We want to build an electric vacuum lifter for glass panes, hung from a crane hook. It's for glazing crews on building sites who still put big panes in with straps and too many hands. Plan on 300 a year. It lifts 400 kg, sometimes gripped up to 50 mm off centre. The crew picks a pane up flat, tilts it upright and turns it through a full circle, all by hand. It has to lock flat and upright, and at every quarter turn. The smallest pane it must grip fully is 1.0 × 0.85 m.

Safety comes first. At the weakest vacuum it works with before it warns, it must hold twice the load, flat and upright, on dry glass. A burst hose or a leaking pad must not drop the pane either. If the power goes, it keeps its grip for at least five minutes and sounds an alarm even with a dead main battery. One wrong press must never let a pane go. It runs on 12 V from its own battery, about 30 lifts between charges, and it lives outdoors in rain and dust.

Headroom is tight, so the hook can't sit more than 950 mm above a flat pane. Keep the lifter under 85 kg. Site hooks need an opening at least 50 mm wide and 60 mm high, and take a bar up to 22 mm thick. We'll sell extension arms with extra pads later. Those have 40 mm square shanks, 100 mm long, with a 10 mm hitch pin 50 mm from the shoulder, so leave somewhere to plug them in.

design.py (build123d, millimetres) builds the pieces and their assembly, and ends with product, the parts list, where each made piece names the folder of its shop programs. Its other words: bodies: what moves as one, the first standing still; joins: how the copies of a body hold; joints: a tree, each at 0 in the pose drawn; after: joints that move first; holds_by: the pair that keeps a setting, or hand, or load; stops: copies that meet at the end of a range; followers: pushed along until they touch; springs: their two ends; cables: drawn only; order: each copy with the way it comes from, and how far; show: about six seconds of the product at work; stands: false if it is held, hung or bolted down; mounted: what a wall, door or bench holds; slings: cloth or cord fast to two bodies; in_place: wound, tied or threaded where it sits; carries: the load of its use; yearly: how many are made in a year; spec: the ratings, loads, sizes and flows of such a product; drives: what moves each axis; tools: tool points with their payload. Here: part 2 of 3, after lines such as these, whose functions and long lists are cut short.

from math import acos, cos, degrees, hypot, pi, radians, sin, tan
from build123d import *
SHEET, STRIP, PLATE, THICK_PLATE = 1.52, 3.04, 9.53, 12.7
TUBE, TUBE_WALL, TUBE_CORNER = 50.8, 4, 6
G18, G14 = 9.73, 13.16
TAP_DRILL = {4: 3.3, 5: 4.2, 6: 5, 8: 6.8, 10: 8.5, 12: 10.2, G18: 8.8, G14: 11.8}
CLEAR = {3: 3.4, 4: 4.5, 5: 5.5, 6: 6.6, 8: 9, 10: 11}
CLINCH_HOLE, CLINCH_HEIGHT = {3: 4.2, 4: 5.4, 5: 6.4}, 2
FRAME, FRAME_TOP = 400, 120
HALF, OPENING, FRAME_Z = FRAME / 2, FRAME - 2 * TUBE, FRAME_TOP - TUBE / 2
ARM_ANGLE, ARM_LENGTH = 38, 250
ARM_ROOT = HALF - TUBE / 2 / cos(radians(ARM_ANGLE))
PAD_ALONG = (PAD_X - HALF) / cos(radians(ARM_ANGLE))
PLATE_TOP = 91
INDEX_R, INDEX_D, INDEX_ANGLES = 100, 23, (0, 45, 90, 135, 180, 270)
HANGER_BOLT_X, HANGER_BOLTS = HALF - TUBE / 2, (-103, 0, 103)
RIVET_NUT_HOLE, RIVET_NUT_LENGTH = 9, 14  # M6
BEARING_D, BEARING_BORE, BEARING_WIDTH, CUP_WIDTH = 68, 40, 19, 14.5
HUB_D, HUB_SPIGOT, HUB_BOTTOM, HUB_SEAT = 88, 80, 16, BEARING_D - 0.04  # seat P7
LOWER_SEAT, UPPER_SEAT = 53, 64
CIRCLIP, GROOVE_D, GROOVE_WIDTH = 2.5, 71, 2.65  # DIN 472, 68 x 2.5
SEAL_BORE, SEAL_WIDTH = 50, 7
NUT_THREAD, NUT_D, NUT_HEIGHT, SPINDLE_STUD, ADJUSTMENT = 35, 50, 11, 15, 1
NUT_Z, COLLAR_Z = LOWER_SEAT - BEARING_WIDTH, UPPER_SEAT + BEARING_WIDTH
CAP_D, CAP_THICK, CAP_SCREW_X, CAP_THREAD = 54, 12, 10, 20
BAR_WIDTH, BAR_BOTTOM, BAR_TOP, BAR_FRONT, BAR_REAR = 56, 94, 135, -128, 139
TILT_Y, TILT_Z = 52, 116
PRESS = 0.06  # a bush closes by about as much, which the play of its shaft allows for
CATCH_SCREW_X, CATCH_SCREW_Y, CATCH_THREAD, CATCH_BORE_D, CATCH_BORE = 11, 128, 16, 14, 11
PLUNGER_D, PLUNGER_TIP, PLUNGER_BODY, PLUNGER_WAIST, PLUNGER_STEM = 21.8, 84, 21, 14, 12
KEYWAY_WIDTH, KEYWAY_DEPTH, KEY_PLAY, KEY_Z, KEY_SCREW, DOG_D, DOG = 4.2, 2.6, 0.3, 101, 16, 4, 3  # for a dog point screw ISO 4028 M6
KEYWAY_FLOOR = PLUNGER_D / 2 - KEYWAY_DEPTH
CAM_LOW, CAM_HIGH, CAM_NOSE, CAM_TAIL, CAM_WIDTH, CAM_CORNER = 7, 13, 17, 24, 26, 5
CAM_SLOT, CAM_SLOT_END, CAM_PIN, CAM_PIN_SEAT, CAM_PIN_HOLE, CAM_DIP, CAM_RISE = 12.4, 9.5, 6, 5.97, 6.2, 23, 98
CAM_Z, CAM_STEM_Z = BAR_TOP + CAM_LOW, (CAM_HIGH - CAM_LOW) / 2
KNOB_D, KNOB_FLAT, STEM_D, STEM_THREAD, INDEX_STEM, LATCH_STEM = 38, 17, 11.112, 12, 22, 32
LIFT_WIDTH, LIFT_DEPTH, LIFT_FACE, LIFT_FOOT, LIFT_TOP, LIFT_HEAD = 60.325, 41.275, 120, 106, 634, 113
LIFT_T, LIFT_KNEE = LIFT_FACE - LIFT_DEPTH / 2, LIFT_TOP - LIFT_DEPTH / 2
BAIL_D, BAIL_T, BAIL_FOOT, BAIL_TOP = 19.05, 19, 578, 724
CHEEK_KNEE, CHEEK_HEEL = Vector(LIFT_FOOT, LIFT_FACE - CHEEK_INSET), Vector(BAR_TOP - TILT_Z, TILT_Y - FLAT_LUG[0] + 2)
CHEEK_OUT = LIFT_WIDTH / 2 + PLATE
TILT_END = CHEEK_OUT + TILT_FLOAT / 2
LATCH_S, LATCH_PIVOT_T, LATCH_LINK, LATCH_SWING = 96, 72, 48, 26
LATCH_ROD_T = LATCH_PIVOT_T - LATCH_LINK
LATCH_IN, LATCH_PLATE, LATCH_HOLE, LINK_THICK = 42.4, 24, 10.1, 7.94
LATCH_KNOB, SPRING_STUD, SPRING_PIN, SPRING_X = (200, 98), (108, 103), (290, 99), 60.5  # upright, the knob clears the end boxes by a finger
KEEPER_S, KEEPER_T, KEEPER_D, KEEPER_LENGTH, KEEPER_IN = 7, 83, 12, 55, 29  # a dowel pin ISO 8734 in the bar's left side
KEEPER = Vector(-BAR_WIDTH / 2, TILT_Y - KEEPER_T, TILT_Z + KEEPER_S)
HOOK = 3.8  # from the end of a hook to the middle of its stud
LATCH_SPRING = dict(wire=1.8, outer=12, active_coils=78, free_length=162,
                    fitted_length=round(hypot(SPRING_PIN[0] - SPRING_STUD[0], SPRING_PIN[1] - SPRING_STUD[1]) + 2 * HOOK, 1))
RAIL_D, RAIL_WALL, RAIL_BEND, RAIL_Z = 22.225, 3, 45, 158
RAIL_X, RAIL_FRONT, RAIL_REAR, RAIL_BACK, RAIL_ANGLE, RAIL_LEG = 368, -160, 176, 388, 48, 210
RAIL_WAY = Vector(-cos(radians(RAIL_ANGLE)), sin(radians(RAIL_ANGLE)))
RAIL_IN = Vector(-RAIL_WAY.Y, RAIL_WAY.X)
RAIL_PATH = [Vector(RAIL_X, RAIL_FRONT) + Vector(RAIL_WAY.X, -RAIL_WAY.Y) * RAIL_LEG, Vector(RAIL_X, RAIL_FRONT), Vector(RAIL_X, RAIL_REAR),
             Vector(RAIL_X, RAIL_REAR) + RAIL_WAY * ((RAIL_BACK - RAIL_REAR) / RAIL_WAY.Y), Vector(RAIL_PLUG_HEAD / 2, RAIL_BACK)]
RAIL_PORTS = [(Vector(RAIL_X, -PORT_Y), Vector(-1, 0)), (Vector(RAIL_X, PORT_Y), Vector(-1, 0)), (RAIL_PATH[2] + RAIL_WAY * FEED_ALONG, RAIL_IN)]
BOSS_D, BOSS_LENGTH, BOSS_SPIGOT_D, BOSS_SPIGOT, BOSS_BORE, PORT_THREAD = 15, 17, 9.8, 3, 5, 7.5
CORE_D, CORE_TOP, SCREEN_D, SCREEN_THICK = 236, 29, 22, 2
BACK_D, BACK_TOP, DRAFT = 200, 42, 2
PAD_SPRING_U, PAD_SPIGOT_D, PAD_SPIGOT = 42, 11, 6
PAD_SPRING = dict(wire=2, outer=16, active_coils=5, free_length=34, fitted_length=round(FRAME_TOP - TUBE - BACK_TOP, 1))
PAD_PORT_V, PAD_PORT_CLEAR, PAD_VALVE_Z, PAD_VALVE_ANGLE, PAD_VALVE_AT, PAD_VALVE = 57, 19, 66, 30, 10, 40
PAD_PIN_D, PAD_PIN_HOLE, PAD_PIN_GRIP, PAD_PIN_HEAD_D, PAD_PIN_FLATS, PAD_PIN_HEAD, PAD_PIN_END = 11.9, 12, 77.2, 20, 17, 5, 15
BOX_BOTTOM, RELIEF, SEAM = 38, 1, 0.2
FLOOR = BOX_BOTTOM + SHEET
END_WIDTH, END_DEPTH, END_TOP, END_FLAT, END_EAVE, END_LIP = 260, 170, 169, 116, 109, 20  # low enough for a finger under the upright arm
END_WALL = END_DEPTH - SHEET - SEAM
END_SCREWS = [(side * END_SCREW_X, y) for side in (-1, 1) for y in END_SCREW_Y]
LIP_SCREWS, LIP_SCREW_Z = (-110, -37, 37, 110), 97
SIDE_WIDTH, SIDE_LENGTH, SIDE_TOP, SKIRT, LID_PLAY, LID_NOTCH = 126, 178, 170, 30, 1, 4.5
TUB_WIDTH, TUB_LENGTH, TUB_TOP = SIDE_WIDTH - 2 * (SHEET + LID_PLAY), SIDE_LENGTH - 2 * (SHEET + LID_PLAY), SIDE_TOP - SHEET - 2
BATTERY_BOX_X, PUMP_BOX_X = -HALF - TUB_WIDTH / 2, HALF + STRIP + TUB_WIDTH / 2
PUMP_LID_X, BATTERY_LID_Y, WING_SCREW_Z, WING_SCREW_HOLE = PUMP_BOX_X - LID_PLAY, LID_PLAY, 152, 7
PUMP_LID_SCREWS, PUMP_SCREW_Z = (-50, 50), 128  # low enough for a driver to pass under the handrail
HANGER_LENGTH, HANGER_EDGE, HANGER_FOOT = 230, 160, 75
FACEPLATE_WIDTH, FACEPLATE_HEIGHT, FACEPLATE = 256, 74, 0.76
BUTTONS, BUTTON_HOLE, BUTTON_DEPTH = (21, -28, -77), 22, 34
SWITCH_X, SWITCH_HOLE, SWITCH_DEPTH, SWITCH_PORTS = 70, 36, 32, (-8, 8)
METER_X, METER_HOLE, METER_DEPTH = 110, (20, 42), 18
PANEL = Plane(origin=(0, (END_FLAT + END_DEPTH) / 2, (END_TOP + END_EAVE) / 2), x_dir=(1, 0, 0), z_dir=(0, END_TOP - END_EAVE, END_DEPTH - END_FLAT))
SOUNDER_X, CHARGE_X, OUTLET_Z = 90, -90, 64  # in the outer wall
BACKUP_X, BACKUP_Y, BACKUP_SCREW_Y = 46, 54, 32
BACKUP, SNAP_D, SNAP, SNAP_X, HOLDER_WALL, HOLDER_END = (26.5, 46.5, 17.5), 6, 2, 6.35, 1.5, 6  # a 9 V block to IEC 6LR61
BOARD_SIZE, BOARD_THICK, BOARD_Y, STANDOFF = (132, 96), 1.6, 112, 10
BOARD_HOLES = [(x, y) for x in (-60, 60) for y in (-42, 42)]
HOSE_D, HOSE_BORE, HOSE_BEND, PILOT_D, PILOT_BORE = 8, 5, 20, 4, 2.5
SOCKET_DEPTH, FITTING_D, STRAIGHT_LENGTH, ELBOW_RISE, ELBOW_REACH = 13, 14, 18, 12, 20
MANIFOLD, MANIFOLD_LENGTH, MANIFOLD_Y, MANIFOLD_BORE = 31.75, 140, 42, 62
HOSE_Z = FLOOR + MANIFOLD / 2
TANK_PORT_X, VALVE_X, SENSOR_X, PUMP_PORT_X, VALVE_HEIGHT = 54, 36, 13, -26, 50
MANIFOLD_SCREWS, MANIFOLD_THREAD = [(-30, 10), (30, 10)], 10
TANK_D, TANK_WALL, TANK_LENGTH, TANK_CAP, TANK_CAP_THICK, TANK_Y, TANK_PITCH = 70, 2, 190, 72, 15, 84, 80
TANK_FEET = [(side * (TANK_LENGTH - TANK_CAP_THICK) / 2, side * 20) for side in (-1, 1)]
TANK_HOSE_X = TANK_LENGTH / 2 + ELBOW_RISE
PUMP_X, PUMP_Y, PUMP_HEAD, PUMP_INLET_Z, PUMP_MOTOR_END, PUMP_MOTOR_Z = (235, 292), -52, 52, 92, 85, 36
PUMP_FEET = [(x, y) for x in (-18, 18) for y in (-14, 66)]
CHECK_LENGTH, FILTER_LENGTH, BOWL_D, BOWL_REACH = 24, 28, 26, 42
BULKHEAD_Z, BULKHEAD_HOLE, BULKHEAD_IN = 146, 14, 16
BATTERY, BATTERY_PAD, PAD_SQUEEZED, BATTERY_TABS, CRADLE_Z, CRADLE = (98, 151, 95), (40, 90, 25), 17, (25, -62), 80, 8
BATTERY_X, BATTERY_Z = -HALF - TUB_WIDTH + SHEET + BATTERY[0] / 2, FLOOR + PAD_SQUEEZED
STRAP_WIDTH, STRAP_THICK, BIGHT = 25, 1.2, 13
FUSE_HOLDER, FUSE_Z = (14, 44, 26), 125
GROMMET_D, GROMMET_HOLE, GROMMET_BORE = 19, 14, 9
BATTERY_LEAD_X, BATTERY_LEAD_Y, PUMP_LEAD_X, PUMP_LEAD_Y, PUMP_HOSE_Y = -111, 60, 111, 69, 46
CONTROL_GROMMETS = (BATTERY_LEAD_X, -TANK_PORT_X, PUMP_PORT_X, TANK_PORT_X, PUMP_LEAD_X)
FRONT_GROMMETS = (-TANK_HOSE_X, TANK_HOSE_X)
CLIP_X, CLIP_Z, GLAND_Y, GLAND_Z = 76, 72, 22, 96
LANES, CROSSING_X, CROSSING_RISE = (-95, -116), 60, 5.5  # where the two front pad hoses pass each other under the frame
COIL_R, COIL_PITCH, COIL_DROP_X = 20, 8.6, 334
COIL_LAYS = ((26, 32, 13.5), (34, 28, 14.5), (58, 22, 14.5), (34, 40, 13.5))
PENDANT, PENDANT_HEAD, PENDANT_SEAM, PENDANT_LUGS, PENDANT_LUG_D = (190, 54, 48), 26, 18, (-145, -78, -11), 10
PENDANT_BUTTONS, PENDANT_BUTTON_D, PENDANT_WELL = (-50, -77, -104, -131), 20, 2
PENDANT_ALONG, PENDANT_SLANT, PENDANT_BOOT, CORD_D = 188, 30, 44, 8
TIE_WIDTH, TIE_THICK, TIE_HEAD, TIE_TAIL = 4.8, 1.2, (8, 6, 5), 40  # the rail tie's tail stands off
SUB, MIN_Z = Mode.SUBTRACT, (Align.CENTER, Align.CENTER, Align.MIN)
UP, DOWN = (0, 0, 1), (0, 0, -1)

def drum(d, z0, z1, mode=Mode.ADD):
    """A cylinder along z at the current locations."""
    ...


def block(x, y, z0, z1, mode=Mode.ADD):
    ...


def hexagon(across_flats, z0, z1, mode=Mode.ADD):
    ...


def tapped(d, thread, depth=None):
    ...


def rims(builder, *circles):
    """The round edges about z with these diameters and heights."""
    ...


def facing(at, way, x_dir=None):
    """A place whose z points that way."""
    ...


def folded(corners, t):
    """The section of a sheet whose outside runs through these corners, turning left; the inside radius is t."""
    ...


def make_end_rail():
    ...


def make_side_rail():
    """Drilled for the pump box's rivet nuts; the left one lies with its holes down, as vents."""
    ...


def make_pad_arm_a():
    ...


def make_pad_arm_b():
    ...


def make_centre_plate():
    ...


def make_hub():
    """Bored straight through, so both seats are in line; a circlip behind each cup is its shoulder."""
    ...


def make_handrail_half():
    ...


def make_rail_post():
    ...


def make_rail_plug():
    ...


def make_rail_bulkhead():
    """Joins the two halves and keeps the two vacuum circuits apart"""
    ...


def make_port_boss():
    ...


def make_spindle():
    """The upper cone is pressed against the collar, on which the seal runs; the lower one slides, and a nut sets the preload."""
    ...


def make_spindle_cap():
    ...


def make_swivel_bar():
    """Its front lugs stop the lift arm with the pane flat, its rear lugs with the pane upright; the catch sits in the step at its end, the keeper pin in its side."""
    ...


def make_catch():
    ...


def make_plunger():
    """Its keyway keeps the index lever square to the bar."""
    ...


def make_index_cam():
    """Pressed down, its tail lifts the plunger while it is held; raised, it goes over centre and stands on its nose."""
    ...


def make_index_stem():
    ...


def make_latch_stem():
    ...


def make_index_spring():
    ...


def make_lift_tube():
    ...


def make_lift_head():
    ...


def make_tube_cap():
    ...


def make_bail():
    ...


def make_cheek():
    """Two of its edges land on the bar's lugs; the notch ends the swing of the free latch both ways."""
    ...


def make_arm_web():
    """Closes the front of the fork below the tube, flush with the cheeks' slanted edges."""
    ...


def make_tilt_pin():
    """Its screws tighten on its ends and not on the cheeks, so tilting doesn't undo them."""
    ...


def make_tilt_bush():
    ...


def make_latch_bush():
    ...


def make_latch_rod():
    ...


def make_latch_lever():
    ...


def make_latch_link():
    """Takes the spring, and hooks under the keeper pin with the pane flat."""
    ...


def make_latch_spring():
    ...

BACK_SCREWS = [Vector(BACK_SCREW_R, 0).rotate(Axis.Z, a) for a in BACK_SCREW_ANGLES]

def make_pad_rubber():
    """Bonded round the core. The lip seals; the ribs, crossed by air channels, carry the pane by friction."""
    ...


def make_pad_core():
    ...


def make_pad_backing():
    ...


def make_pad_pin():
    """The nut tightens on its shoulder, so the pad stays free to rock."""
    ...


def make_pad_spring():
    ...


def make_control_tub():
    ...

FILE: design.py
def make_hanger():
    with BuildPart() as hanger:
        corners = [(HALF + STRIP, HANGER_FOOT), (HALF + STRIP, FRAME_TOP + STRIP), (HANGER_EDGE, FRAME_TOP + STRIP)]
        extrude(Plane.XZ * folded(corners, STRIP), HANGER_LENGTH / 2, both=True)
        with Locations(*[(HANGER_BOLT_X, y) for y in HANGER_BOLTS]):
            drum(CLEAR[6], FRAME_TOP, FRAME_TOP + STRIP, SUB)
    return hanger.part


# ---------------------------------------------------------------- inside the boxes
MANIFOLD_PORTS = [*[((side * TANK_PORT_X, -MANIFOLD / 2, 0), (0, -1, 0)) for side in (-1, 1)], ((PUMP_PORT_X, -MANIFOLD / 2, 0), (0, -1, 0)),
                  *[((side * x, 0, MANIFOLD / 2), UP) for x in (VALVE_X, SENSOR_X) for side in (-1, 1)]]
MANIFOLD_ENDS = [((side * MANIFOLD_LENGTH / 2, 0, 0), (side, 0, 0)) for side in (-1, 1)]


def make_manifold():
    """A blind gallery from each end, one for each circuit, joins handrail, tank, release valve and sensor."""
    with BuildPart() as manifold:
        Box(MANIFOLD_LENGTH, MANIFOLD, MANIFOLD)
        with Locations(*[facing(*end) for end in MANIFOLD_ENDS]):
            tapped(G18, PORT_THREAD, MANIFOLD_BORE)
        with Locations(*[facing(*port) for port in MANIFOLD_PORTS]):
            tapped(G18, PORT_THREAD, MANIFOLD / 2 - 1)
        with Locations(*[facing((x, y, -MANIFOLD / 2), DOWN) for x, y in MANIFOLD_SCREWS]):
            tapped(5, MANIFOLD_THREAD)
    return manifold.part


def make_control_board():
    with BuildPart() as board:
        with BuildSketch():
            RectangleRounded(*BOARD_SIZE, 3)
            with Locations(*BOARD_HOLES):
                Circle(1.6, mode=SUB)
        extrude(amount=BOARD_THICK)
    return board.part


def make_battery_pad():
    """Drawn free; the lid squeezes both pads by a third."""
    with BuildPart() as pad:
        with BuildSketch():
            RectangleRounded(*BATTERY_PAD[:2], 5)
        extrude(amount=BATTERY_PAD[2])
    return pad.part


def make_battery_cradle():
    """Holds the battery against the outer wall; the leads and the strap go down through its notches."""
    with BuildPart() as cradle:
        with BuildSketch():
            Rectangle(TUB_WIDTH - 2 * SHEET, TUB_LENGTH - 2 * SHEET)
            with Locations((BATTERY_X - BATTERY_BOX_X, 0)):
                Rectangle(*BATTERY[:2], mode=SUB)
                Rectangle(STRAP_WIDTH + 0.5, BATTERY[1] + 3, mode=SUB)
            with Locations((BATTERY_X - BATTERY_BOX_X + BATTERY[0] / 2, BATTERY_LEAD_Y)):
                Rectangle(22, 14, mode=SUB)
        extrude(amount=CRADLE)
    return cradle.part


# ---------------------------------------------------------------- standard parts
def make_cap_screw(d, length):
    head, key = {6: (10, 5), 8: (13, 6), 10: (16, 8), 12: (18, 10)}[d]
    with BuildPart() as screw:
        drum(d, -length, 0)
        drum(head, 0, d)
        chamfer(rims(screw, (d, -length), (head, d)), 0.6)
        hexagon(key, 0.45 * d, d, SUB)
    return screw.part


def make_pan_screw(d, length):
    head, height = {3: (5.6, 2.4), 4: (8, 3.1), 5: (9.5, 3.7)}[d]
    with BuildPart() as screw:
        drum(d, -length, 0)
        drum(head, 0, height)
        fillet(rims(screw, (head, height)), height / 2)
        block(d, d / 5, height / 2, height, SUB)
        block(d / 5, d, height / 2, height, SUB)
    return screw.part


def hex_blank(across_flats, height):
    with BuildPart(mode=Mode.PRIVATE) as blank:
        drum(across_flats * 1.16, 0, height)
        chamfer(blank.edges().filter_by(GeomType.CIRCLE), across_flats * 0.07)
        hexagon(across_flats, 0, height, Mode.INTERSECT)
    return blank.part


def make_hex_bolt():
    with BuildPart() as bolt:
        add(hex_blank(10, 4))
        drum(6, -16, 0)
    return bolt.part


def make_lock_nut():
    with BuildPart() as nut:
        add(hex_blank(16, 8.4))
        drum(15, 8.4, 11.4)
        chamfer(rims(nut, (15, 11.4)), 1)
        Hole(5)
    return nut.part


def make_rivet_nut():
    """Its flush head and the bulge that setting raises behind the wall are left out"""
    with BuildPart() as nut:
        drum(RIVET_NUT_HOLE, -RIVET_NUT_LENGTH, 0)
        drum(6, -RIVET_NUT_LENGTH, 0, SUB)
        drum(CLEAR[6], -TUBE_WALL, 0, SUB)
    return nut.part


def make_thin_nut():
    with BuildPart() as nut:
        add(hex_blank(10, 3))
        Hole(3)
    return nut.part


def make_washer():
    with BuildPart() as washer:
        drum(24, 0, 2.5)
        Hole(6.5)
    return washer.part


def make_clinch_nut(d):
    with BuildPart() as nut:
        drum({4: 7.9, 5: 8.7}[d], 0, CLINCH_HEIGHT)
        drum(CLINCH_HOLE[d], -0.9, 0)
        Hole(d / 2)
    return nut.part


def make_standoff():
    with BuildPart() as standoff:
        drum(CLINCH_HOLE[3], 0, STANDOFF)
        Hole(1.5)
    return standoff.part


def make_dowel(d, length):
    with BuildPart() as dowel:
        drum(d, 0, length)
        chamfer(dowel.edges().filter_by(GeomType.CIRCLE), 0.6)
    return dowel.part


def make_wing_screw():
    with BuildPart() as screw:
        drum(5, -8, 0)
        Cone(5.5, 4, 6.5, align=MIN_Z)
        with BuildSketch(Plane.XZ) as wings:
            Polygon((-4, 1), (4, 1), (13, 8), (10, 13), (2, 6), (-2, 6), (-10, 13), (-13, 8), align=None)
            fillet([v for v in wings.vertices() if v.Y > 7], 2)
        extrude(amount=1, both=True)
    return screw.part


def make_ball_knob():
    with BuildPart() as knob:
        with Locations((0, 0, KNOB_FLAT)):
            Sphere(KNOB_D / 2)
        split(bisect_by=Plane.XY)
        drum(8, 0, STEM_THREAD + 3, SUB)
    return knob.part


def make_end_plug():
    """Its three ribs, 1 mm wider when free, are drawn as they sit in the tube"""
    inside = TUBE - 2 * TUBE_WALL
    with BuildPart() as plug:
        with BuildSketch():
            RectangleRounded(TUBE, TUBE, TUBE_CORNER)
        extrude(amount=5)
        chamfer(plug.edges().group_by(Axis.Z)[-1], 1.5)
        block(inside - 3, inside - 3, -15, 0)
        for depth in (5, 9, 13):
            with BuildSketch(Plane.XY.offset(-depth)):
                RectangleRounded(inside + PRESS, inside + PRESS, TUBE_CORNER - TUBE_WALL)
            extrude(amount=1)
        block(inside - 7, inside - 7, -15, 0, SUB)
    return plug.part


def make_circlip():
    with BuildPart() as clip:
        with BuildSketch():
            Circle(GROOVE_D / 2)
            Circle(GROOVE_D / 2 - 6, mode=SUB)
            Rectangle(GROOVE_D, 18, align=(Align.MIN, Align.CENTER), mode=SUB)
            with Locations(*[Vector(31.7, 0).rotate(Axis.Z, side * 23) for side in (-1, 1)]):
                Circle(1.25, mode=SUB)
        extrude(amount=CIRCLIP)
    return clip.part


def make_spindle_nut():
    with BuildPart() as nut:
        drum(NUT_D, 0, NUT_HEIGHT - 3)
        with PolarLocations(NUT_D / 2, 4):
            block(5, 5, 0, NUT_HEIGHT, SUB)
        drum(NUT_D - 6, 0, NUT_HEIGHT)
        chamfer(rims(nut, (NUT_D - 6, NUT_HEIGHT)), 1)
        Hole(NUT_THREAD / 2)
    return nut.part


def make_key_screw():
    with BuildPart() as screw:
        drum(DOG_D, 0, DOG)
        drum(6, DOG, KEY_SCREW)
        chamfer(rims(screw, (6, DOG), (6, KEY_SCREW)), 0.5)
        hexagon(3, KEY_SCREW - 3.5, KEY_SCREW, SUB)
    return screw.part


def make_bearing_cup():
    with BuildPart() as cup:
        drum(BEARING_D, 0, CUP_WIDTH)
        Cone(28, 31.5, CUP_WIDTH, align=MIN_Z, mode=SUB)
    return cup.part


def make_bearing_cone():
    with BuildPart() as cone:
        drum(50, 0, BEARING_WIDTH)
        with Locations((0, 0, 1)):
            Cone(28.2, 31.46, CUP_WIDTH - 1, align=MIN_Z)
        Hole(BEARING_BORE / 2)
    return cone.part


def make_shaft_seal():
    with BuildPart() as seal:
        drum(BEARING_D, 0, SEAL_WIDTH)
        drum(BEARING_D - 4, 0, SEAL_WIDTH - 2, SUB)
        drum(SEAL_BORE + 4, 1, SEAL_WIDTH)
        Hole(SEAL_BORE / 2)
    return seal.part


def make_hub_cap():
    with BuildPart() as cap:
        drum(BEARING_D, 0, SEAL_WIDTH)
        drum(BEARING_D - 4, 2, SEAL_WIDTH, SUB)
    return cap.part


def make_grommet():
    """Its membrane, which closes round what is pushed through, is left out"""
    with BuildPart() as grommet:
        Cone(GROMMET_HOLE / 2 - 1, GROMMET_HOLE / 2 + 0.8, 3, align=(Align.CENTER, Align.CENTER, Align.MAX))
        drum(GROMMET_HOLE, 0, SHEET)
        drum(GROMMET_D, SHEET, SHEET + 2.5)
        fillet(rims(grommet, (GROMMET_D, SHEET + 2.5)), 1.5)
        Hole(GROMMET_BORE / 2)
    return grommet.part


def make_gland():
    with BuildPart() as gland:
        drum(16, -8, 0)
        hexagon(19, 0, 3.5)
        drum(15.2, 3.5, 5.5)
        drum(21.2, 5.5, 25)
        fillet(rims(gland, (21.2, 25)), 3)
        Hole(CORD_D / 2)
    return gland.part


def make_gland_nut():
    with BuildPart() as nut:
        hexagon(22, 0, 5)
        Hole(8)
    return nut.part


# ---------------------------------------------------------------- bought vacuum parts; ports are G1/8 and 8 mm push-in
STUD = 6


def fitting_stud():
    drum(G18, -STUD, 0)
    hexagon(FITTING_D, 0, 5)


def push_in_socket(mouth, d=HOSE_D):
    drum(d, mouth - SOCKET_DEPTH, mouth, SUB)


def make_straight_fitting(d=HOSE_D, bore=HOSE_BORE):
    with BuildPart() as fitting:
        fitting_stud()
        drum(d + 5, 5, STRAIGHT_LENGTH)
        drum(bore, -STUD, STRAIGHT_LENGTH, SUB)
        push_in_socket(STRAIGHT_LENGTH, d)
    return fitting.part


def elbow_body(rise, run=False):
    with BuildPart(mode=Mode.PRIVATE) as body:
        drum(FITTING_D - 1, 0, rise + (ELBOW_REACH if run else FITTING_D / 2))
        with Locations(facing((0, 0, rise), (1, 0, 0))):
            drum(FITTING_D - 2, 0, ELBOW_REACH - 3)
            drum(FITTING_D, ELBOW_REACH - 10, ELBOW_REACH)
            drum(HOSE_BORE - 0.2, 0, ELBOW_REACH, SUB)
            push_in_socket(ELBOW_REACH)
    return body.part


def make_elbow():
    with BuildPart() as elbow:
        add(elbow_body(ELBOW_RISE))
        fitting_stud()
        drum(HOSE_BORE, -STUD, ELBOW_RISE + 3, SUB)
    return elbow.part


def make_tee():
    with BuildPart() as tee:
        add(elbow_body(ELBOW_RISE, run=True))
        fitting_stud()
        drum(HOSE_BORE, -STUD, ELBOW_RISE + ELBOW_REACH, SUB)
        push_in_socket(ELBOW_RISE + ELBOW_REACH)
    return tee.part


def make_blanking_plug():
    """Stops the tee's branch for an extension pad."""
    with BuildPart() as plug:
        drum(HOSE_D, -SOCKET_DEPTH, 0)
        drum(10, 0, 6)
    return plug.part


def make_bulkhead_elbow():
    with BuildPart() as elbow:
        add(elbow_body(ELBOW_RISE))
        hexagon(17, 0, 4)
        drum(BULKHEAD_HOLE, -BULKHEAD_IN, 0)
        drum(HOSE_BORE, -BULKHEAD_IN, ELBOW_RISE + 3, SUB)
        drum(HOSE_D, -BULKHEAD_IN, SOCKET_DEPTH - BULKHEAD_IN, SUB)
    return elbow.part


def make_bulkhead_nut():
    with BuildPart() as nut:
        hexagon(17, 0, 4)
        Hole(BULKHEAD_HOLE / 2)
    return nut.part


def make_pad_elbow():
    rise = PAD_VALVE_Z - CORE_TOP
    with BuildPart() as elbow:
        drum(G14, -9, 0)
        drum(17, 0, rise - 12)
        block(14, 14, rise - 12, rise + 7)
        with Locations(facing((0, 0, rise), (1, 0, 0))):
            drum(12, 0, PAD_VALVE_AT)
            drum(G18, PAD_VALVE_AT, PAD_VALVE_AT + STUD)
            drum(HOSE_BORE, 0, PAD_VALVE_AT + STUD, SUB)
        drum(7, -9, rise + 3, SUB)
    return elbow.part


def make_slide_valve():
    """Shuts one pad off when it overhangs the pane."""
    with BuildPart() as valve:
        drum(13, 0, PAD_VALVE)
        hexagon(14, 0, 5)
        hexagon(14, PAD_VALVE - 5, PAD_VALVE)
        drum(HOSE_BORE, 0, PAD_VALVE, SUB)
        drum(G18, 0, PORT_THREAD, SUB)
        drum(G18, PAD_VALVE - PORT_THREAD, PAD_VALVE, SUB)
    return valve.part


def make_valve_sleeve():
    with BuildPart() as sleeve:
        drum(22, 5, 29)
        chamfer(sleeve.edges().filter_by(GeomType.CIRCLE), 1.5)
        Hole(6.5)
    return sleeve.part


def make_pad_screen():
    with BuildPart() as screen:
        drum(SCREEN_D, 0, SCREEN_THICK)
        with GridLocations(3.5, 3.5, 3, 3):
            block(2.5, 2.5, 0, SCREEN_THICK, SUB)
    return screen.part


def make_pump():
    with BuildPart() as pump:
        with Locations(*PUMP_FEET):
            drum(14, 0, 6)
        with Locations((0, (PUMP_FEET[0][1] + PUMP_FEET[1][1]) / 2)):
            block(PUMP_HEAD, 100, 6, 10)
        block(PUMP_HEAD - 4, PUMP_HEAD - 4, 10, 70)
        with BuildSketch(Plane.XY.offset(70)):
            RectangleRounded(PUMP_HEAD, PUMP_HEAD, 8)
        extrude(amount=32)
        with Locations(facing((0, 0, PUMP_MOTOR_Z), (0, 1, 0))):
            drum(44, 0, PUMP_MOTOR_END)
        with Locations(facing((0, PUMP_HEAD / 2, PUMP_INLET_Z), (0, 1, 0))):
            drum(G18, -PORT_THREAD, 0, SUB)
            drum(HOSE_BORE, -20, 0, SUB)
        with Locations((0, 0, PUMP_INLET_Z)):
            drum(HOSE_BORE, 0, 10, SUB)
        with Locations(*PUMP_FEET):
            drum(4, 0, 8, SUB)
    return pump.part


def make_check_valve():
    with BuildPart() as valve:
        drum(G18, -STUD, 0)
        hexagon(FITTING_D, 0, CHECK_LENGTH)
        drum(HOSE_BORE, -STUD, CHECK_LENGTH, SUB)
        drum(G18, CHECK_LENGTH - PORT_THREAD, CHECK_LENGTH, SUB)
    return valve.part


def make_filter():
    """A water trap: its element passes air but no water, in any position, and its bowl unscrews to be emptied."""
    with BuildPart() as trap:
        drum(G18, -STUD, 0)
        block(18, 18, 0, FILTER_LENGTH)
        with Locations(facing((0, 0, FILTER_LENGTH / 2), (1, 0, 0))):
            drum(BOWL_D, 9, BOWL_REACH)
            drum(BOWL_D - 4, 12, BOWL_REACH - 2, SUB)
            drum(HOSE_BORE, 0, 12, SUB)
        drum(HOSE_BORE, -STUD, FILTER_LENGTH, SUB)
        drum(G18, FILTER_LENGTH - PORT_THREAD, FILTER_LENGTH, SUB)
    return trap.part


def make_reserve_tank():
    """Its port lies at the bottom of one end cap, so that it drains."""
    inside = TANK_LENGTH - 2 * TANK_CAP_THICK
    with BuildPart() as tank:
        with GridLocations(TANK_LENGTH - TANK_CAP_THICK, 0, 2, 1):
            block(TANK_CAP_THICK, TANK_CAP, 0, TANK_CAP)
        fillet(tank.edges().filter_by(Axis.X), 8)
        with Locations(facing((0, 0, TANK_CAP / 2), (1, 0, 0))):
            Cylinder(TANK_D / 2, inside)
            Cylinder(TANK_D / 2 - TANK_WALL, inside, mode=SUB)
        with Locations(facing((TANK_LENGTH / 2, 0, HOSE_Z - FLOOR), (1, 0, 0))):
            drum(G18, -PORT_THREAD, 0, SUB)
            drum(TAP_DRILL[G18], -TANK_CAP_THICK, 0, SUB)
        with Locations(*TANK_FEET):
            drum(5, 0, 11, SUB)
    return tank.part


def make_release_valve():
    """Shut without power; it lets air in through its side port."""
    with BuildPart() as valve:
        fitting_stud()
        drum(20, 5, 20)
        with BuildSketch(Plane.XY.offset(20)):
            RectangleRounded(22, 28, 4)
        extrude(amount=VALVE_HEIGHT - 20)
        drum(4, -STUD, 8, SUB)
        with Locations(facing((0, 0, 13), (0, 1, 0))):
            drum(4, 0, 10, SUB)
    return valve.part


def make_clip(drop, bore):
    with BuildPart() as clip:
        block(20, 20, drop - 2, drop)
        block(13, 10, -6.5, drop - 2)
        with Locations(facing((0, 0, 0), (0, 1, 0))):
            Cylinder(bore / 2, 10, mode=SUB)
    return clip.part


# ---------------------------------------------------------------- bought electrics
def make_battery():
    with BuildPart() as battery:
        with BuildSketch():
            RectangleRounded(*BATTERY[:2], 4)
        extrude(amount=BATTERY[2])
        with Locations(*[(side * BATTERY_TABS[0], BATTERY_TABS[1], BATTERY[2]) for side in (-1, 1)]):
            block(6.3, 3, 0, 6)
            with Locations((0, 4)):
                block(6.3, 11, 5.2, 6)
    return battery.part


def make_battery_strap():
    """An endless loop round the battery; its slack stands up at one end, to lift it out by."""
    end, top, fold = BATTERY[1] / 2, BATTERY[2], -BATTERY_PAD[1] / 2 - 5
    with BuildSketch() as inside:
        Polygon((-end, 0), (end, 0), (end, top), (fold, top), (fold, top + BIGHT), (-end, top + BIGHT), align=None)
        fillet([v for v in inside.vertices() if v.X < 0 < v.Y], 4)
    with BuildPart() as strap:
        with BuildSketch(Plane.YZ):
            offset(inside.sketch, STRAP_THICK)
            add(inside.sketch, mode=SUB)
        extrude(amount=STRAP_WIDTH / 2, both=True)
    return strap.part


def make_backup_battery():
    with BuildPart() as cell:
        block(*BACKUP[:2], 0, BACKUP[2])
        fillet(cell.edges().filter_by(Axis.Y), 1)
        with Locations(*[facing((side * SNAP_X, -BACKUP[1] / 2, BACKUP[2] / 2), (0, -1, 0)) for side in (-1, 1)]):
            drum(SNAP_D, 0, SNAP)
    return cell.part


def make_backup_holder():
    """Two barbed walls keep the battery between two low ends; its leads snap onto its studs."""
    width, length, top = BACKUP[0] + 0.2, BACKUP[1] + 0.2, HOLDER_WALL + BACKUP[2]
    with BuildPart() as holder:
        with BuildSketch():
            RectangleRounded(width + 2 * HOLDER_WALL, 2 * BACKUP_SCREW_Y + 10, 3)
        extrude(amount=HOLDER_WALL)
        block(width + 2 * HOLDER_WALL, 16, 0, top + HOLDER_WALL)
        block(width, length + 4 * HOLDER_WALL, 0, HOLDER_END)
        block(width, length, HOLDER_WALL, top, SUB)
        block(width - 1.4, length, HOLDER_WALL, top + HOLDER_WALL, SUB)
        with GridLocations(0, 2 * BACKUP_SCREW_Y, 1, 2):
            drum(7, 0, HOLDER_END)
            Hole(1.5)
    return holder.part


def make_fuse_holder():
    with BuildPart() as holder:
        Box(*FUSE_HOLDER)
        fillet(holder.edges().filter_by(Axis.X), 3)
    return holder.part


def snap_in_case(width, height, depth, bezel, panel):
    """A panel unit: its bezel lies on the panel, and two barbs catch behind it."""
    with BuildPart(mode=Mode.PRIVATE) as case:
        block(width - 0.2, height - 0.2, -depth, 0)
        with BuildSketch():
            RectangleRounded(width + 4, height + 4, 2)
        extrude(amount=bezel)
        with BuildSketch(Plane.XZ):
            Polygon((-width / 2 - 0.4, -panel), (-width / 2 + 0.1, -panel - 4), (width / 2 - 0.1, -panel - 4), (width / 2 + 0.4, -panel), align=None)
        extrude(amount=4, both=True)
        block(width - 4, height - 4, -depth + 10, -1, SUB)
    return case.part


def make_battery_meter():
    with BuildPart() as meter:
        add(snap_in_case(*METER_HOLE, METER_DEPTH, 2.5, SHEET + FACEPLATE))
        block(METER_HOLE[0] - 8, METER_HOLE[1] - 8, 2, 2.5, SUB)
    return meter.part


def make_vacuum_switch():
    with BuildPart() as switch:
        add(snap_in_case(SWITCH_HOLE, SWITCH_HOLE, SWITCH_DEPTH, 8, SHEET + FACEPLATE))
        with Locations((0, -4)):
            block(27, 19, 7.4, 8, SUB)
        with Locations(*[(x, 12) for x in (-9, 0, 9)]):
            drum(5, 8, 9)
        with Locations(*[(x, 8, -SWITCH_DEPTH) for x in SWITCH_PORTS]):
            drum(PILOT_D, 0, 8, SUB)
    return switch.part


def make_push_button():
    with BuildPart() as button:
        drum(BUTTON_HOLE, -18, 0)
        drum(18, -BUTTON_DEPTH, -18)
        drum(25, 0, 2.5)
        chamfer(rims(button, (25, 2.5)), 1.2)
        drum(17, 1.5, 2.5, SUB)
        drum(16, 1.5, 3.5)
    return button.part


def make_sounder():
    with BuildPart() as sounder:
        drum(BUTTON_HOLE, -18, 0)
        drum(18, -BUTTON_DEPTH, -18)
        drum(29, 0, 12)
        fillet(rims(sounder, (29, 12)), 4)
        drum(6, 8, 12, SUB)
    return sounder.part


def make_charge_socket():
    """Drawn with its screw cap on."""
    with BuildPart() as socket:
        drum(BUTTON_HOLE, -18, 0)
        drum(18, -BUTTON_DEPTH, -18)
        drum(28, 0, 3)
        drum(24, 3, 13)
        chamfer(rims(socket, (24, 13)), 1.5)
    return socket.part


def make_button_nut():
    with BuildPart() as nut:
        hexagon(25, 0, 3)
        Hole(BUTTON_HOLE / 2)
    return nut.part


def make_pendant():
    """A case in two halves with three screw lugs a side; its buttons stand in a shallow well."""
    length, width, depth = PENDANT
    with BuildPart() as pendant:
        with Locations((PENDANT_HEAD - length / 2, 0)):
            block(length, width, -depth, 0)
            chamfer(pendant.edges().filter_by(Axis.Z), 10)
            fillet(pendant.edges().group_by(Axis.Z)[0] + pendant.edges().group_by(Axis.Z)[-1], 3)
            block(length - 20, width - 6, 3 - depth, -5, SUB)
        with Locations(*[(x, side * width / 2, -PENDANT_SEAM) for x in PENDANT_LUGS for side in (-1, 1)]):
            drum(PENDANT_LUG_D, -8, 8)
        with BuildSketch():
            with Locations(((PENDANT_BUTTONS[0] + PENDANT_BUTTONS[-1]) / 2, 0)):
                RectangleRounded(PENDANT_BUTTONS[0] - PENDANT_BUTTONS[-1] + PENDANT_BUTTON_D + 12, PENDANT_BUTTON_D + 12, 5)
        extrude(amount=-PENDANT_WELL, mode=SUB)
    return pendant.part


def make_pendant_button():
    with BuildPart() as button:
        drum(PENDANT_BUTTON_D, 0, 6)
        fillet(rims(button, (PENDANT_BUTTON_D, 6)), 2)
    return button.part


def make_pendant_boot():
    with BuildPart() as boot:
        drum(24, 0, 6)
        Cone(10, CORD_D / 2 + 2, PENDANT_BOOT, align=MIN_Z)
        Hole(CORD_D / 2)
    return boot.part


def cable_tie(inside, head, tail):
    """Drawn tight round that outline, with its head at that place."""
    with BuildPart() as tie:
        with BuildSketch():
            offset(inside, TIE_THICK)
            add(inside, mode=SUB)
        extrude(amount=TIE_WIDTH / 2, both=True)
        with Locations(head):
            block(*TIE_HEAD[:2], 0, TIE_HEAD[2])
            block(TIE_WIDTH, TIE_THICK, 0, tail)
    return tie.part


def make_pendant_tie():
    """Round the pendant's neck, and over the strand of the rail tie."""
    _, width, depth = PENDANT
    with BuildSketch(mode=Mode.PRIVATE) as inside:
        RectangleRounded(width, depth, 3, align=(Align.CENTER, Align.MAX))
        Polygon((3 - width / 2, 0), (width / 2 - 3, 0), (TIE_WIDTH / 2, TIE_THICK), (-TIE_WIDTH / 2, TIE_THICK), align=None)
    return cable_tie(inside.sketch, facing((0, -depth, 0), (0, -1, 0), UP), TIE_HEAD[2] + 2)


def make_rail_tie():
    """Round the handrail, and under the strand of the pendant tie."""
    r = RAIL_D / 2
    toe = Vector(TIE_WIDTH / 2, -r - TIE_THICK)
    touch = (toe.normalized() * r).rotate(Axis.Z, degrees(acos(r / toe.length)))
    with BuildSketch(mode=Mode.PRIVATE) as inside:
        with BuildLine():
            ThreePointArc(touch, (0, r), sided(touch, -1))
            Polyline(sided(touch, -1), sided(toe, -1), toe, touch)
        make_face()
    return cable_tie(inside.sketch, Rot(0, 0, 130) * facing((r, 0, 0), (1, 0, 0), UP), TIE_TAIL)


# ---------------------------------------------------------------- places
LIFT = Location(Plane(origin=(0, TILT_Y, TILT_Z), x_dir=UP, z_dir=(1, 0, 0)))  # x is s, y is t
FLIP = Rot(180, 0, 0)
CORNERS = [(1, -1), (-1, -1), (-1, 1), (1, 1)]  # front right, front left, rear left, rear right
ARM_WAYS = [Vector(a * cos(radians(ARM_ANGLE)), b * sin(radians(ARM_ANGLE))) for a, b in CORNERS]
ARMS = [facing((a * HALF, b * ARM_ROOT, FRAME_Z), UP, way) for (a, b), way in zip(CORNERS, ARM_WAYS)]
HANDS = [-a * b for a, b in CORNERS]  # each pad's port lies toward the side box
PADS = [arm * Pos(PAD_ALONG, 0, -FRAME_Z) * Rot(0, 0, 90 - 90 * hand) for arm, hand in zip(ARMS, HANDS)]
PAD_ELBOWS = [pad * Pos(0, PAD_PORT_V, CORE_TOP) * Rot(0, 0, 90 - hand * (90 - PAD_VALVE_ANGLE)) for pad, hand in zip(PADS, HANDS)]
PAD_VALVES = [elbow * facing((PAD_VALVE_AT, 0, PAD_VALVE_Z - CORE_TOP), (1, 0, 0), UP) for elbow in PAD_ELBOWS]
PAD_TEES = [valve * Pos(0, 0, PAD_VALVE) for valve in PAD_VALVES]
PAD_PINS = [pad * facing((0, PAD_PIN_GRIP / 2, FRAME_Z), (0, -1, 0)) for pad in PADS]
PAD_SPRINGS = [pad * Pos(side * PAD_SPRING_U, 0, BACK_TOP) for pad in PADS for side in (-1, 1)]
CONTROL_BOX, FRONT_BOX = Pos(0, HALF, 0), Pos(0, -HALF, 0) * Rot(0, 0, 180)
FACE = CONTROL_BOX * Location(PANEL) * Pos(0, 0, FACEPLATE)
BOARD = CONTROL_BOX * Pos(0, BOARD_Y, BOX_BOTTOM + STANDOFF) * Rot(0, 0, 180)
BLOCK = CONTROL_BOX * Pos(0, MANIFOLD_Y, HOSE_Z)
HOLDER = CONTROL_BOX * Pos(BACKUP_X, BACKUP_Y, END_TOP - SHEET) * Rot(0, 180, 0)
OUTLETS = [CONTROL_BOX * facing((x, END_WALL, OUTLET_Z), (0, 1, 0), (1, 0, 0)) for x in (SOUNDER_X, CHARGE_X)]
TANKS = [Pos(0, -HALF - TANK_Y, FLOOR) * Rot(0, 0, turn) * Pos(0, TANK_PITCH / 2, 0) for turn in (0, 180)]
TANK_PORTS = [tank * facing((TANK_LENGTH / 2, 0, HOSE_Z - FLOOR), (1, 0, 0), (0, side, 0)) for tank, side in zip(TANKS, (1, -1))]
PUMPS = [Pos(x, PUMP_Y, FLOOR) for x in PUMP_X]  # the inner one serves the left half of the handrail, the outer one the right
CHECKS = [pump * facing((0, PUMP_HEAD / 2, PUMP_INLET_Z), (0, 1, 0), (-1, 0, 0)) for pump in PUMPS]
FILTERS = [*[BLOCK * facing(at, way, (0, 1, 0)) for at, way in MANIFOLD_ENDS], CHECKS[1] * Pos(0, 0, CHECK_LENGTH)]
BULKHEAD = facing((PUMP_X[0], TUB_LENGTH / 2, BULKHEAD_Z), (0, 1, 0), (1, 0, 0))

GLAND = CONTROL_BOX * facing((-END_WIDTH / 2, GLAND_Y, GLAND_Z), (-1, 0, 0))
CAM = Pos(0, -INDEX_R, CAM_Z)
WEB_WAY = (CHEEK_HEEL - CHEEK_KNEE).normalized()
WEB = LIFT * facing(CHEEK_KNEE + WEB_WAY * (STRIP * WEB_WAY.Y / WEB_WAY.X), WEB_WAY.rotate(Axis.Z, 90), WEB_WAY)


def sided(v, side, z=0):
    return Vector(side * v.X, v.Y, z)


def point(place, x=0, y=0, z=0):
    return (place * Pos(x, y, z)).position


def way_of(place, x=0, y=0, z=0):
    return point(place, x, y, z) - point(place)


def post_place(corner, start, way):
    """Where a run of the handrail crosses an arm."""
    a, b = corner
    root, along = Vector(HALF, b * ARM_ROOT), Vector(cos(radians(ARM_ANGLE)), b * sin(radians(ARM_ANGLE)))
    at = root + along * ((start - root).cross(way).Z / along.cross(way).Z)
    return facing(sided(at, a, FRAME_TOP), UP, sided(way, a).rotate(Axis.Z, 90))


POSTS = [post_place((a, b), RAIL_PATH[1 if b < 0 else 2], Vector(RAIL_WAY.X, b * RAIL_WAY.Y)) for a, b in CORNERS]
RAIL_ENDS = [facing(sided(RAIL_PATH[0], side, RAIL_Z), sided(RAIL_PATH[0] - RAIL_PATH[1], side)) for side in (1, -1)]
BOSSES = [facing(sided(at + way * (RAIL_D / 2), side, RAIL_Z), sided(way, side), DOWN) for side in (1, -1) for at, way in RAIL_PORTS]
PORTS = [boss * Pos(0, 0, BOSS_LENGTH) for boss in BOSSES]  # the second takes a tee, the others an elbow
PUMP_PORT = facing(point(FILTERS[2], z=FILTER_LENGTH), (0, 1, 0), (PUMP_X[0] - PUMP_X[1], 0, BULKHEAD_Z - FLOOR - PUMP_INLET_Z))
PARKED = facing(sided(RAIL_PATH[2] + RAIL_WAY * PENDANT_ALONG, -1, RAIL_Z), UP, sided(RAIL_IN, -1))
SLANTED = PARKED * Rot(0, -PENDANT_SLANT, 0)
HUNG = SLANTED * Pos(0, 0, -RAIL_D / 2 - 2 * TIE_THICK)
BOOT = HUNG * facing((PENDANT_HEAD, 0, -PENDANT[2] / 2), (1, 0, 0))
PENDANT_KEYS = [HUNG * Pos(x, 0, -PENDANT_WELL) for x in PENDANT_BUTTONS]
GROMMETS = [*[facing((x, HALF, HOSE_Z), (0, 1, 0)) for x in CONTROL_GROMMETS],
            *[facing((side * END_WIDTH / 2, HALF + MANIFOLD_Y, HOSE_Z), (-side, 0, 0)) for side in (-1, 1)],
            *[facing((x, -HALF, HOSE_Z), (0, -1, 0)) for x in FRONT_GROMMETS],
            *[facing((HALF + STRIP, y, HOSE_Z), (1, 0, 0)) for y in (PUMP_HOSE_Y, PUMP_LEAD_Y)],
            facing((-HALF, BATTERY_LEAD_Y, HOSE_Z), (-1, 0, 0))]
STRAIGHTS = [*[trap * Pos(0, 0, FILTER_LENGTH) for trap in FILTERS[:2]], *[BLOCK * facing(*port) for port in MANIFOLD_PORTS[:3]], CHECKS[0] * Pos(0, 0, CHECK_LENGTH)]
VALVES, SENSORS = ([BLOCK * facing(at, way, (1, 0, 0)) for at, way in ports] for ports in (MANIFOLD_PORTS[3:5], MANIFOLD_PORTS[5:]))
LID_SCREWS = [*[box * Pos(x, y, END_TOP) for box in (CONTROL_BOX, FRONT_BOX) for x, y in END_SCREWS],
              *[CONTROL_BOX * facing((x, END_DEPTH, LIP_SCREW_Z), (0, 1, 0)) for x in LIP_SCREWS],
              *[facing((PUMP_LID_X + SIDE_WIDTH / 2, y, PUMP_SCREW_Z), (1, 0, 0)) for y in PUMP_LID_SCREWS]]
LID_NUTS = [screw * Pos(0, 0, -2 * SHEET - (SEAM if 8 <= k < 12 else 0)) * FLIP for k, screw in enumerate(LID_SCREWS)]
SKIRTS = [facing((BATTERY_BOX_X, BATTERY_LID_Y + side * SIDE_LENGTH / 2, WING_SCREW_Z), (0, side, 0), (1, 0, 0)) for side in (-1, 1)]
WING_SCREWS = [SKIRTS[0], SKIRTS[1] * Pos(0, 0, CLINCH_HEIGHT)]
WING_SCREW_NUTS = [SKIRTS[0] * Pos(0, 0, -2 * SHEET) * FLIP, SKIRTS[1]]
HANGER_NUTS = [Pos(HANGER_BOLT_X, y, FRAME_TOP) for y in HANGER_BOLTS]
CABLE_CLIPS = [*[Pos(x, HANGER_BOLT_X, HOSE_Z) for x in (BATTERY_LEAD_X, PUMP_LEAD_X)],
               *[Pos(side * HANGER_BOLT_X, y, HOSE_Z) * Rot(0, 0, 90) for side, leads in ((1, PUMP_LEAD_Y), (-1, BATTERY_LEAD_Y)) for y in (leads, *LANES)]]
SPRING_ENDS = [point(LIFT, *at, -SPRING_X) for at in (SPRING_STUD, SPRING_PIN)]
SPRING_WAY = (SPRING_ENDS[1] - SPRING_ENDS[0]).normalized()


def across_arm(s, t, x):
    """On the lift arm, x from its middle plane and facing outward."""
    return LIFT * Pos(s, t, x) * (FLIP if x < 0 else Rot())


# ---------------------------------------------------------------- hoses: polyurethane, cut to length
def in_elbow(fitting, out=ELBOW_REACH - SOCKET_DEPTH):
    return point(fitting, out, 0, ELBOW_RISE)


def in_straight(fitting, out=STRAIGHT_LENGTH - SOCKET_DEPTH):
    return point(fitting, 0, 0, out)


def hose_along(path, d=HOSE_D, bore=HOSE_BORE):
    mouths = [Plane(origin=path @ at, z_dir=path % at) for at in (0, 1)]
    skins = [Solid.sweep(Face(Wire.make_circle(size / 2, mouths[0])), path).faces() for size in (d, bore)]
    outer, inner = ([[f for f in skin if f.geom_type == GeomType.PLANE and (f.center() - m.origin).length < 0.01][0] for m in mouths] for skin in skins)
    ends = [Face(a.outer_wire(), [b.outer_wire()]) for a, b in zip(outer, inner)]
    with BuildPart() as hose:
        add(Solid(Shell([f for skin in skins for f in skin if f.geom_type != GeomType.PLANE] + ends)))
    return hose.part


def hose(*corners, d=HOSE_D, bore=HOSE_BORE, bend=HOSE_BEND):
    with BuildLine() as path:
        FilletPolyline(*corners, radius=bend)
    return hose_along(path.wire(), d, bore)


def make_coiled_hose(k):
    """From a pad's tee through a close-wound coil, drawn in half turns. A rear one ends at the handrail beside it;
    a front one crosses under the frame to the other half, so each circuit holds two diagonal pads"""
    (angle, lead_in, turns), (a, b) = COIL_LAYS[k], CORNERS[k]
    tee, port = in_straight(PAD_TEES[0], ELBOW_RISE + ELBOW_REACH - SOCKET_DEPTH), in_elbow(PORTS[0])
    run, out, axis = way_of(PAD_TEES[0], z=1), Vector(1, 0).rotate(Axis.Z, angle), Vector(0, -1).rotate(Axis.Z, angle)
    drop = Vector(port.X, port.Y, tee.Z + 2 * COIL_R) if b > 0 else Vector(COIL_DROP_X, LANES[0], tee.Z + 2 * COIL_R)
    halves = [drop + out * lead_in + axis * (COIL_PITCH * n / 2) - (0, 0, 2 * COIL_R * (n % 2)) for n in range(round(2 * turns), -1, -1)]
    tail = [port] if b > 0 else [(drop.X, drop.Y, HOSE_Z), (CROSSING_X, LANES[0], HOSE_Z), (0, sum(LANES) / 2, HOSE_Z + a * CROSSING_RISE), (-CROSSING_X, LANES[1], HOSE_Z),
                                 (-port.X, LANES[1], HOSE_Z), (-port.X, port.Y, drop.Z), (-port.X, port.Y, port.Z)]
    at_pad = lambda *spots: [Vector(a * x, -b * y, z) for x, y, z in spots]
    with BuildLine() as path:
        FilletPolyline(*at_pad(tee, tee + run * ((halves[0] - tee).dot(axis) / run.dot(axis)), halves[0]), radius=HOSE_BEND)
        for n, (start, end) in enumerate(zip(halves, halves[1:])):
            ThreePointArc(*at_pad(start, (start + end) / 2 + out * ((-1) ** n * (end - start).length / 2), end))
        FilletPolyline(*at_pad(halves[-1], drop, *tail), radius=HOSE_BEND)
    return hose_along(path.wire())


def make_feed_hose(side):
    """Manifold to handrail."""
    port = PORTS[2 if side > 0 else 5]
    return hose(in_straight(STRAIGHTS[side > 0]), in_straight(STRAIGHTS[side > 0], 72), in_elbow(port, 50), in_elbow(port))


def make_tank_hose(side):
    return hose(in_straight(STRAIGHTS[2 + (side > 0)]), (side * TANK_PORT_X, 140, HOSE_Z), (side * CLIP_X, 85, CLIP_Z), (side * CLIP_X, LANES[1], CLIP_Z),
                (side * TANK_HOSE_X, TUBE - HALF, HOSE_Z), in_elbow(TANK_PORTS[side < 0]))


def make_right_pump_hose():
    """One bend; its elbow swivels aside to let it in."""
    start = in_elbow(PUMP_PORT)
    return hose(start, (PUMP_X[0], start.Y, BULKHEAD_Z), in_straight(BULKHEAD, SOCKET_DEPTH - BULKHEAD_IN))


def make_link_hose():
    """Pump box to the right half of the handrail."""
    mouth = ELBOW_RISE + ELBOW_REACH
    return hose(in_elbow(BULKHEAD), in_elbow(BULKHEAD, ELBOW_REACH + 10), in_straight(PORTS[1], mouth + 10), in_straight(PORTS[1], mouth - SOCKET_DEPTH))


def make_left_pump_hose():
    start = in_straight(STRAIGHTS[5])
    return hose(start, (start.X, PUMP_HOSE_Y, start.Z), (start.X, PUMP_HOSE_Y, HOSE_Z), (120, PUMP_HOSE_Y, HOSE_Z),
                (40, 70, HOSE_Z), (PUMP_PORT_X, 130, HOSE_Z), in_straight(STRAIGHTS[4]))


def make_sensor_hose(k):
    """Its loop lets the lid be lifted off."""
    port, rise = FACE * Pos(SWITCH_X + SWITCH_PORTS[k], 8, -SWITCH_DEPTH), in_straight(SENSORS[k], 64 - 7 * k)
    behind, y = point(port, z=-22), rise.Y + 24 - 14 * k
    return hose(in_straight(SENSORS[k]), rise, (behind.X, y, rise.Z), (behind.X, y, behind.Z), behind, point(port, z=8), d=PILOT_D, bore=PILOT_BORE, bend=10)


if __name__ == "__main__":
    end_rail, side_rail, arm_a, arm_b, end_plug = make_end_rail(), make_side_rail(), make_pad_arm_a(), make_pad_arm_b(), make_end_plug()
    rail, post, rail_plug, boss = make_handrail_half(), make_rail_post(), make_rail_plug(), make_port_boss()
    cup, cone, tilt_bush, latch_bush, latch_rod = make_bearing_cup(), make_bearing_cone(), make_tilt_bush(), make_latch_bush(), make_latch_rod()
    tube_cap, cheek, circlip, knob, lock_nut = make_tube_cap(), make_cheek(), make_circlip(), make_ball_knob(), make_lock_nut()
    rubber, core, backing, pad_pin, pad_spring = make_pad_rubber(), make_pad_core(), make_pad_backing(), make_pad_pin(), make_pad_spring()
    screen, pad_elbow, slide_valve, sleeve, tee, blank = make_pad_screen(), make_pad_elbow(), make_slide_valve(), make_valve_sleeve(), make_tee(), make_blanking_plug()
    elbow, straight, pilot, grommet = make_elbow(), make_straight_fitting(), make_straight_fitting(PILOT_D, PILOT_BORE), make_grommet()
    hose_clip, cable_clip = make_clip(PLATE_TOP - PLATE - CLIP_Z, HOSE_D + 0.2), make_clip(FRAME_TOP - TUBE - HOSE_Z, GROMMET_BORE)
    tank, pump, check, trap, valve = make_reserve_tank(), make_pump(), make_check_valve(), make_filter(), make_release_valve()
    foam, button, button_nut, standoff, wing_screw = make_battery_pad(), make_push_button(), make_button_nut(), make_standoff(), make_wing_screw()
    m6x8, m8x40, m10x25, m10x30, m12x20 = (make_cap_screw(*size) for size in ((6, 8), (8, 40), (10, 25), (10, 30), (12, 20)))
    m3x6, m4x6, m4x8, m5x10 = (make_pan_screw(*size) for size in ((3, 6), (4, 6), (4, 8), (5, 10)))
    hex_bolt, washer, thin_nut, rivet_nut, clinch_4, clinch_5 = make_hex_bolt(), make_washer(), make_thin_nut(), make_rivet_nut(), make_clinch_nut(4), make_clinch_nut(5)
    key = make_pendant_button()
    bearings = [Pos(0, 0, UPPER_SEAT), Pos(0, 0, LOWER_SEAT) * FLIP]
    index_stem, latch_stem = CAM * facing((CAM_TAIL, 0, CAM_STEM_Z), (1, 0, 0)), across_arm(*LATCH_KNOB, LATCH_IN + THICK_PLATE)
    spring_head = SPRING_X + LATCH_SPRING["outer"] / 2 + 1.5

    assembly = Compound(children=[
        *[Pos(0, side * (HALF - TUBE / 2), FRAME_Z) * end_rail for side in (-1, 1)],  # End rail
        *[Pos(side * (HALF - TUBE / 2), 0, FRAME_Z) * Rot(0, 90 - 90 * side, 90) * side_rail for side in (1, -1)],  # Side rail
        *[ARMS[k] * arm_a for k in (1, 3)],  # Pad arm A
        *[ARMS[k] * arm_b for k in (0, 2)],  # Pad arm B
        *[arm * facing((ARM_LENGTH, 0, 0), (1, 0, 0), UP) * end_plug for arm in ARMS],  # End plug
        Pos(0, 0, PLATE_TOP - PLATE) * make_centre_plate(),  # Centre plate-1
        Pos(0, 0, HUB_BOTTOM) * make_hub(),  # Hub-1
        *[Pos(0, 0, RAIL_Z) * Rot(0, turn, 0) * rail for turn in (0, 180)],  # Handrail half
        *[place * post for place in POSTS],  # Rail post
        *[place * rail_plug for place in RAIL_ENDS],  # Rail plug
        facing((0, RAIL_BACK, RAIL_Z), (1, 0, 0)) * make_rail_bulkhead(),  # Rail bulkhead-1
        *[place * boss for place in BOSSES],  # Port boss
        *[place * cup for place in bearings],  # Bearing cup
        *[place * cone for place in bearings],  # Bearing cone
        *[Pos(0, 0, z) * circlip for z in (UPPER_SEAT - CIRCLIP, LOWER_SEAT)],  # Circlip
        Pos(0, 0, NUT_Z) * FLIP * make_spindle_nut(),  # Spindle nut-1
        Pos(0, 0, PLATE_TOP - SEAL_WIDTH) * make_shaft_seal(),  # Shaft seal-1
        Pos(0, 0, HUB_BOTTOM) * make_hub_cap(),  # Hub cap-1
        make_spindle(),  # Spindle-1
        Pos(0, 0, BAR_BOTTOM) * make_swivel_bar(),  # Swivel bar-1
        Pos(0, 0, BAR_TOP) * make_spindle_cap(),  # Spindle cap-1
        *[Pos(side * CAP_SCREW_X, 0, BAR_TOP + CAP_THICK) * m10x30 for side in (-1, 1)],  # Spindle screw
        Pos(0, TILT_Y, TILT_Z) * make_catch(),  # Catch-1
        *[Pos(side * CATCH_SCREW_X, CATCH_SCREW_Y, BAR_BOTTOM + CATCH_BORE) * FLIP * m8x40 for side in (-1, 1)],  # Catch screw
        facing(KEEPER + (KEEPER_IN, 0, 0), (-1, 0, 0)) * make_dowel(KEEPER_D, KEEPER_LENGTH),  # Keeper pin-1
        *[across_arm(0, 0, side * BAR_WIDTH / 2) * tilt_bush for side in (1, -1)],  # Tilt bush
        Pos(0, -INDEX_R, PLUNGER_TIP) * make_plunger(),  # Plunger-1
        facing((0, -INDEX_R - KEYWAY_FLOOR - KEY_PLAY, KEY_Z), (0, -1, 0)) * make_key_screw(),  # Key screw-1
        Pos(0, -INDEX_R, PLUNGER_TIP + PLUNGER_BODY) * make_index_spring(),  # Index spring-1
        CAM * make_index_cam(),  # Index cam-1
        CAM * facing((0, -CAM_WIDTH / 2, 0), (0, 1, 0)) * make_dowel(CAM_PIN, CAM_WIDTH),  # Cam pin-1
        index_stem * make_index_stem(),  # Index stem-1
        *[place * knob for place in (index_stem * Pos(0, 0, INDEX_STEM), latch_stem * Pos(0, 0, LATCH_STEM))],  # Ball knob
        LIFT * Pos(0, LIFT_T, 0) * make_lift_tube(),  # Lift tube-1
        LIFT * Pos(LIFT_KNEE, LIFT_T, 0) * Rot(0, 0, -90) * make_lift_head(),  # Lift head-1
        LIFT * facing((LIFT_FOOT, LIFT_T, 0), (1, 0, 0), UP) * tube_cap,  # Tube cap-1
        LIFT * facing((LIFT_KNEE, LIFT_FACE - LIFT_HEAD, 0), (0, 1, 0), UP) * tube_cap,  # Tube cap-2
        LIFT * Pos(BAIL_FOOT, BAIL_T, 0) * Rot(90, 0, 0) * make_bail(),  # Bail-1
        *[LIFT * Pos(0, 0, x) * cheek for x in (LIFT_WIDTH / 2, -CHEEK_OUT)],  # Cheek
        WEB * make_arm_web(),  # Arm web-1
        LIFT * make_tilt_pin(),  # Tilt pin-1
        *[across_arm(0, 0, side * TILT_END) * washer for side in (1, -1)],  # Tilt washer
        *[across_arm(0, 0, side * (TILT_END + 2.5)) * m12x20 for side in (1, -1)],  # Tilt screw
        *[across_arm(LATCH_S, LATCH_PIVOT_T, side * CHEEK_OUT) * latch_bush for side in (1, -1)],  # Latch bush
        *[LIFT * Pos(LATCH_S, t, 0) * latch_rod for t in (LATCH_PIVOT_T, LATCH_ROD_T)],  # Latch rod
        LIFT * Pos(0, 0, LATCH_IN) * make_latch_lever(),  # Latch lever-1
        LIFT * Pos(0, 0, -LATCH_IN - LINK_THICK) * make_latch_link(),  # Latch link-1
        *[across_arm(LATCH_S, t, x) * lock_nut for x in (LATCH_IN + THICK_PLATE, -LATCH_IN - LINK_THICK) for t in (LATCH_PIVOT_T, LATCH_ROD_T)],  # Latch nut
        latch_stem * make_latch_stem(),  # Latch stem-1
        across_arm(*SPRING_STUD, -spring_head) * make_cap_screw(6, 25),  # Spring stud-1
        across_arm(*SPRING_PIN, -spring_head) * make_cap_screw(6, 50),  # Spring pin-1
        *[place * thin_nut for place in (across_arm(*SPRING_PIN, -LIFT_WIDTH / 2), across_arm(*SPRING_STUD, -LATCH_IN - LINK_THICK))],  # Spring nut
        facing(SPRING_ENDS[0] - SPRING_WAY * HOOK, SPRING_WAY, Vector(1, 0, 0).cross(SPRING_WAY)) * make_latch_spring(),  # Latch spring-1
        *[pad * rubber for pad in PADS],  # Pad rubber
        *[pad * Pos(0, 0, CORE_TOP - THICK_PLATE) * core for pad in PADS],  # Pad core
        *[pad * backing for pad in PADS],  # Pad backing
        *[pad * Pos(at.X, at.Y, BACK_TOP) * m10x25 for pad in PADS for at in BACK_SCREWS],  # Pad screw
        *[pad * Pos(0, PAD_PORT_V, CORE_TOP - THICK_PLATE - SCREEN_THICK) * screen for pad in PADS],  # Pad screen
        *[place * pad_elbow for place in PAD_ELBOWS],  # Pad elbow
        *[place * slide_valve for place in PAD_VALVES],  # Slide valve
        *[place * sleeve for place in PAD_VALVES],  # Valve sleeve
        *[place * tee for place in (*PAD_TEES, PORTS[1])],  # Tee
        *[place * facing((ELBOW_REACH, 0, ELBOW_RISE), (1, 0, 0)) * blank for place in PAD_TEES],  # Blanking plug
        *[place * pad_pin for place in PAD_PINS],  # Pad pin
        *[place * Pos(0, 0, PAD_PIN_GRIP) * lock_nut for place in PAD_PINS],  # Pad nut
        *[place * pad_spring for place in PAD_SPRINGS],  # Pad spring
        *[place * Pos(0, 0, PAD_SPRING["fitted_length"]) * FLIP * m6x8 for place in PAD_SPRINGS],  # Spring seat screw
        CONTROL_BOX * make_control_tub(),  # Control tub-1
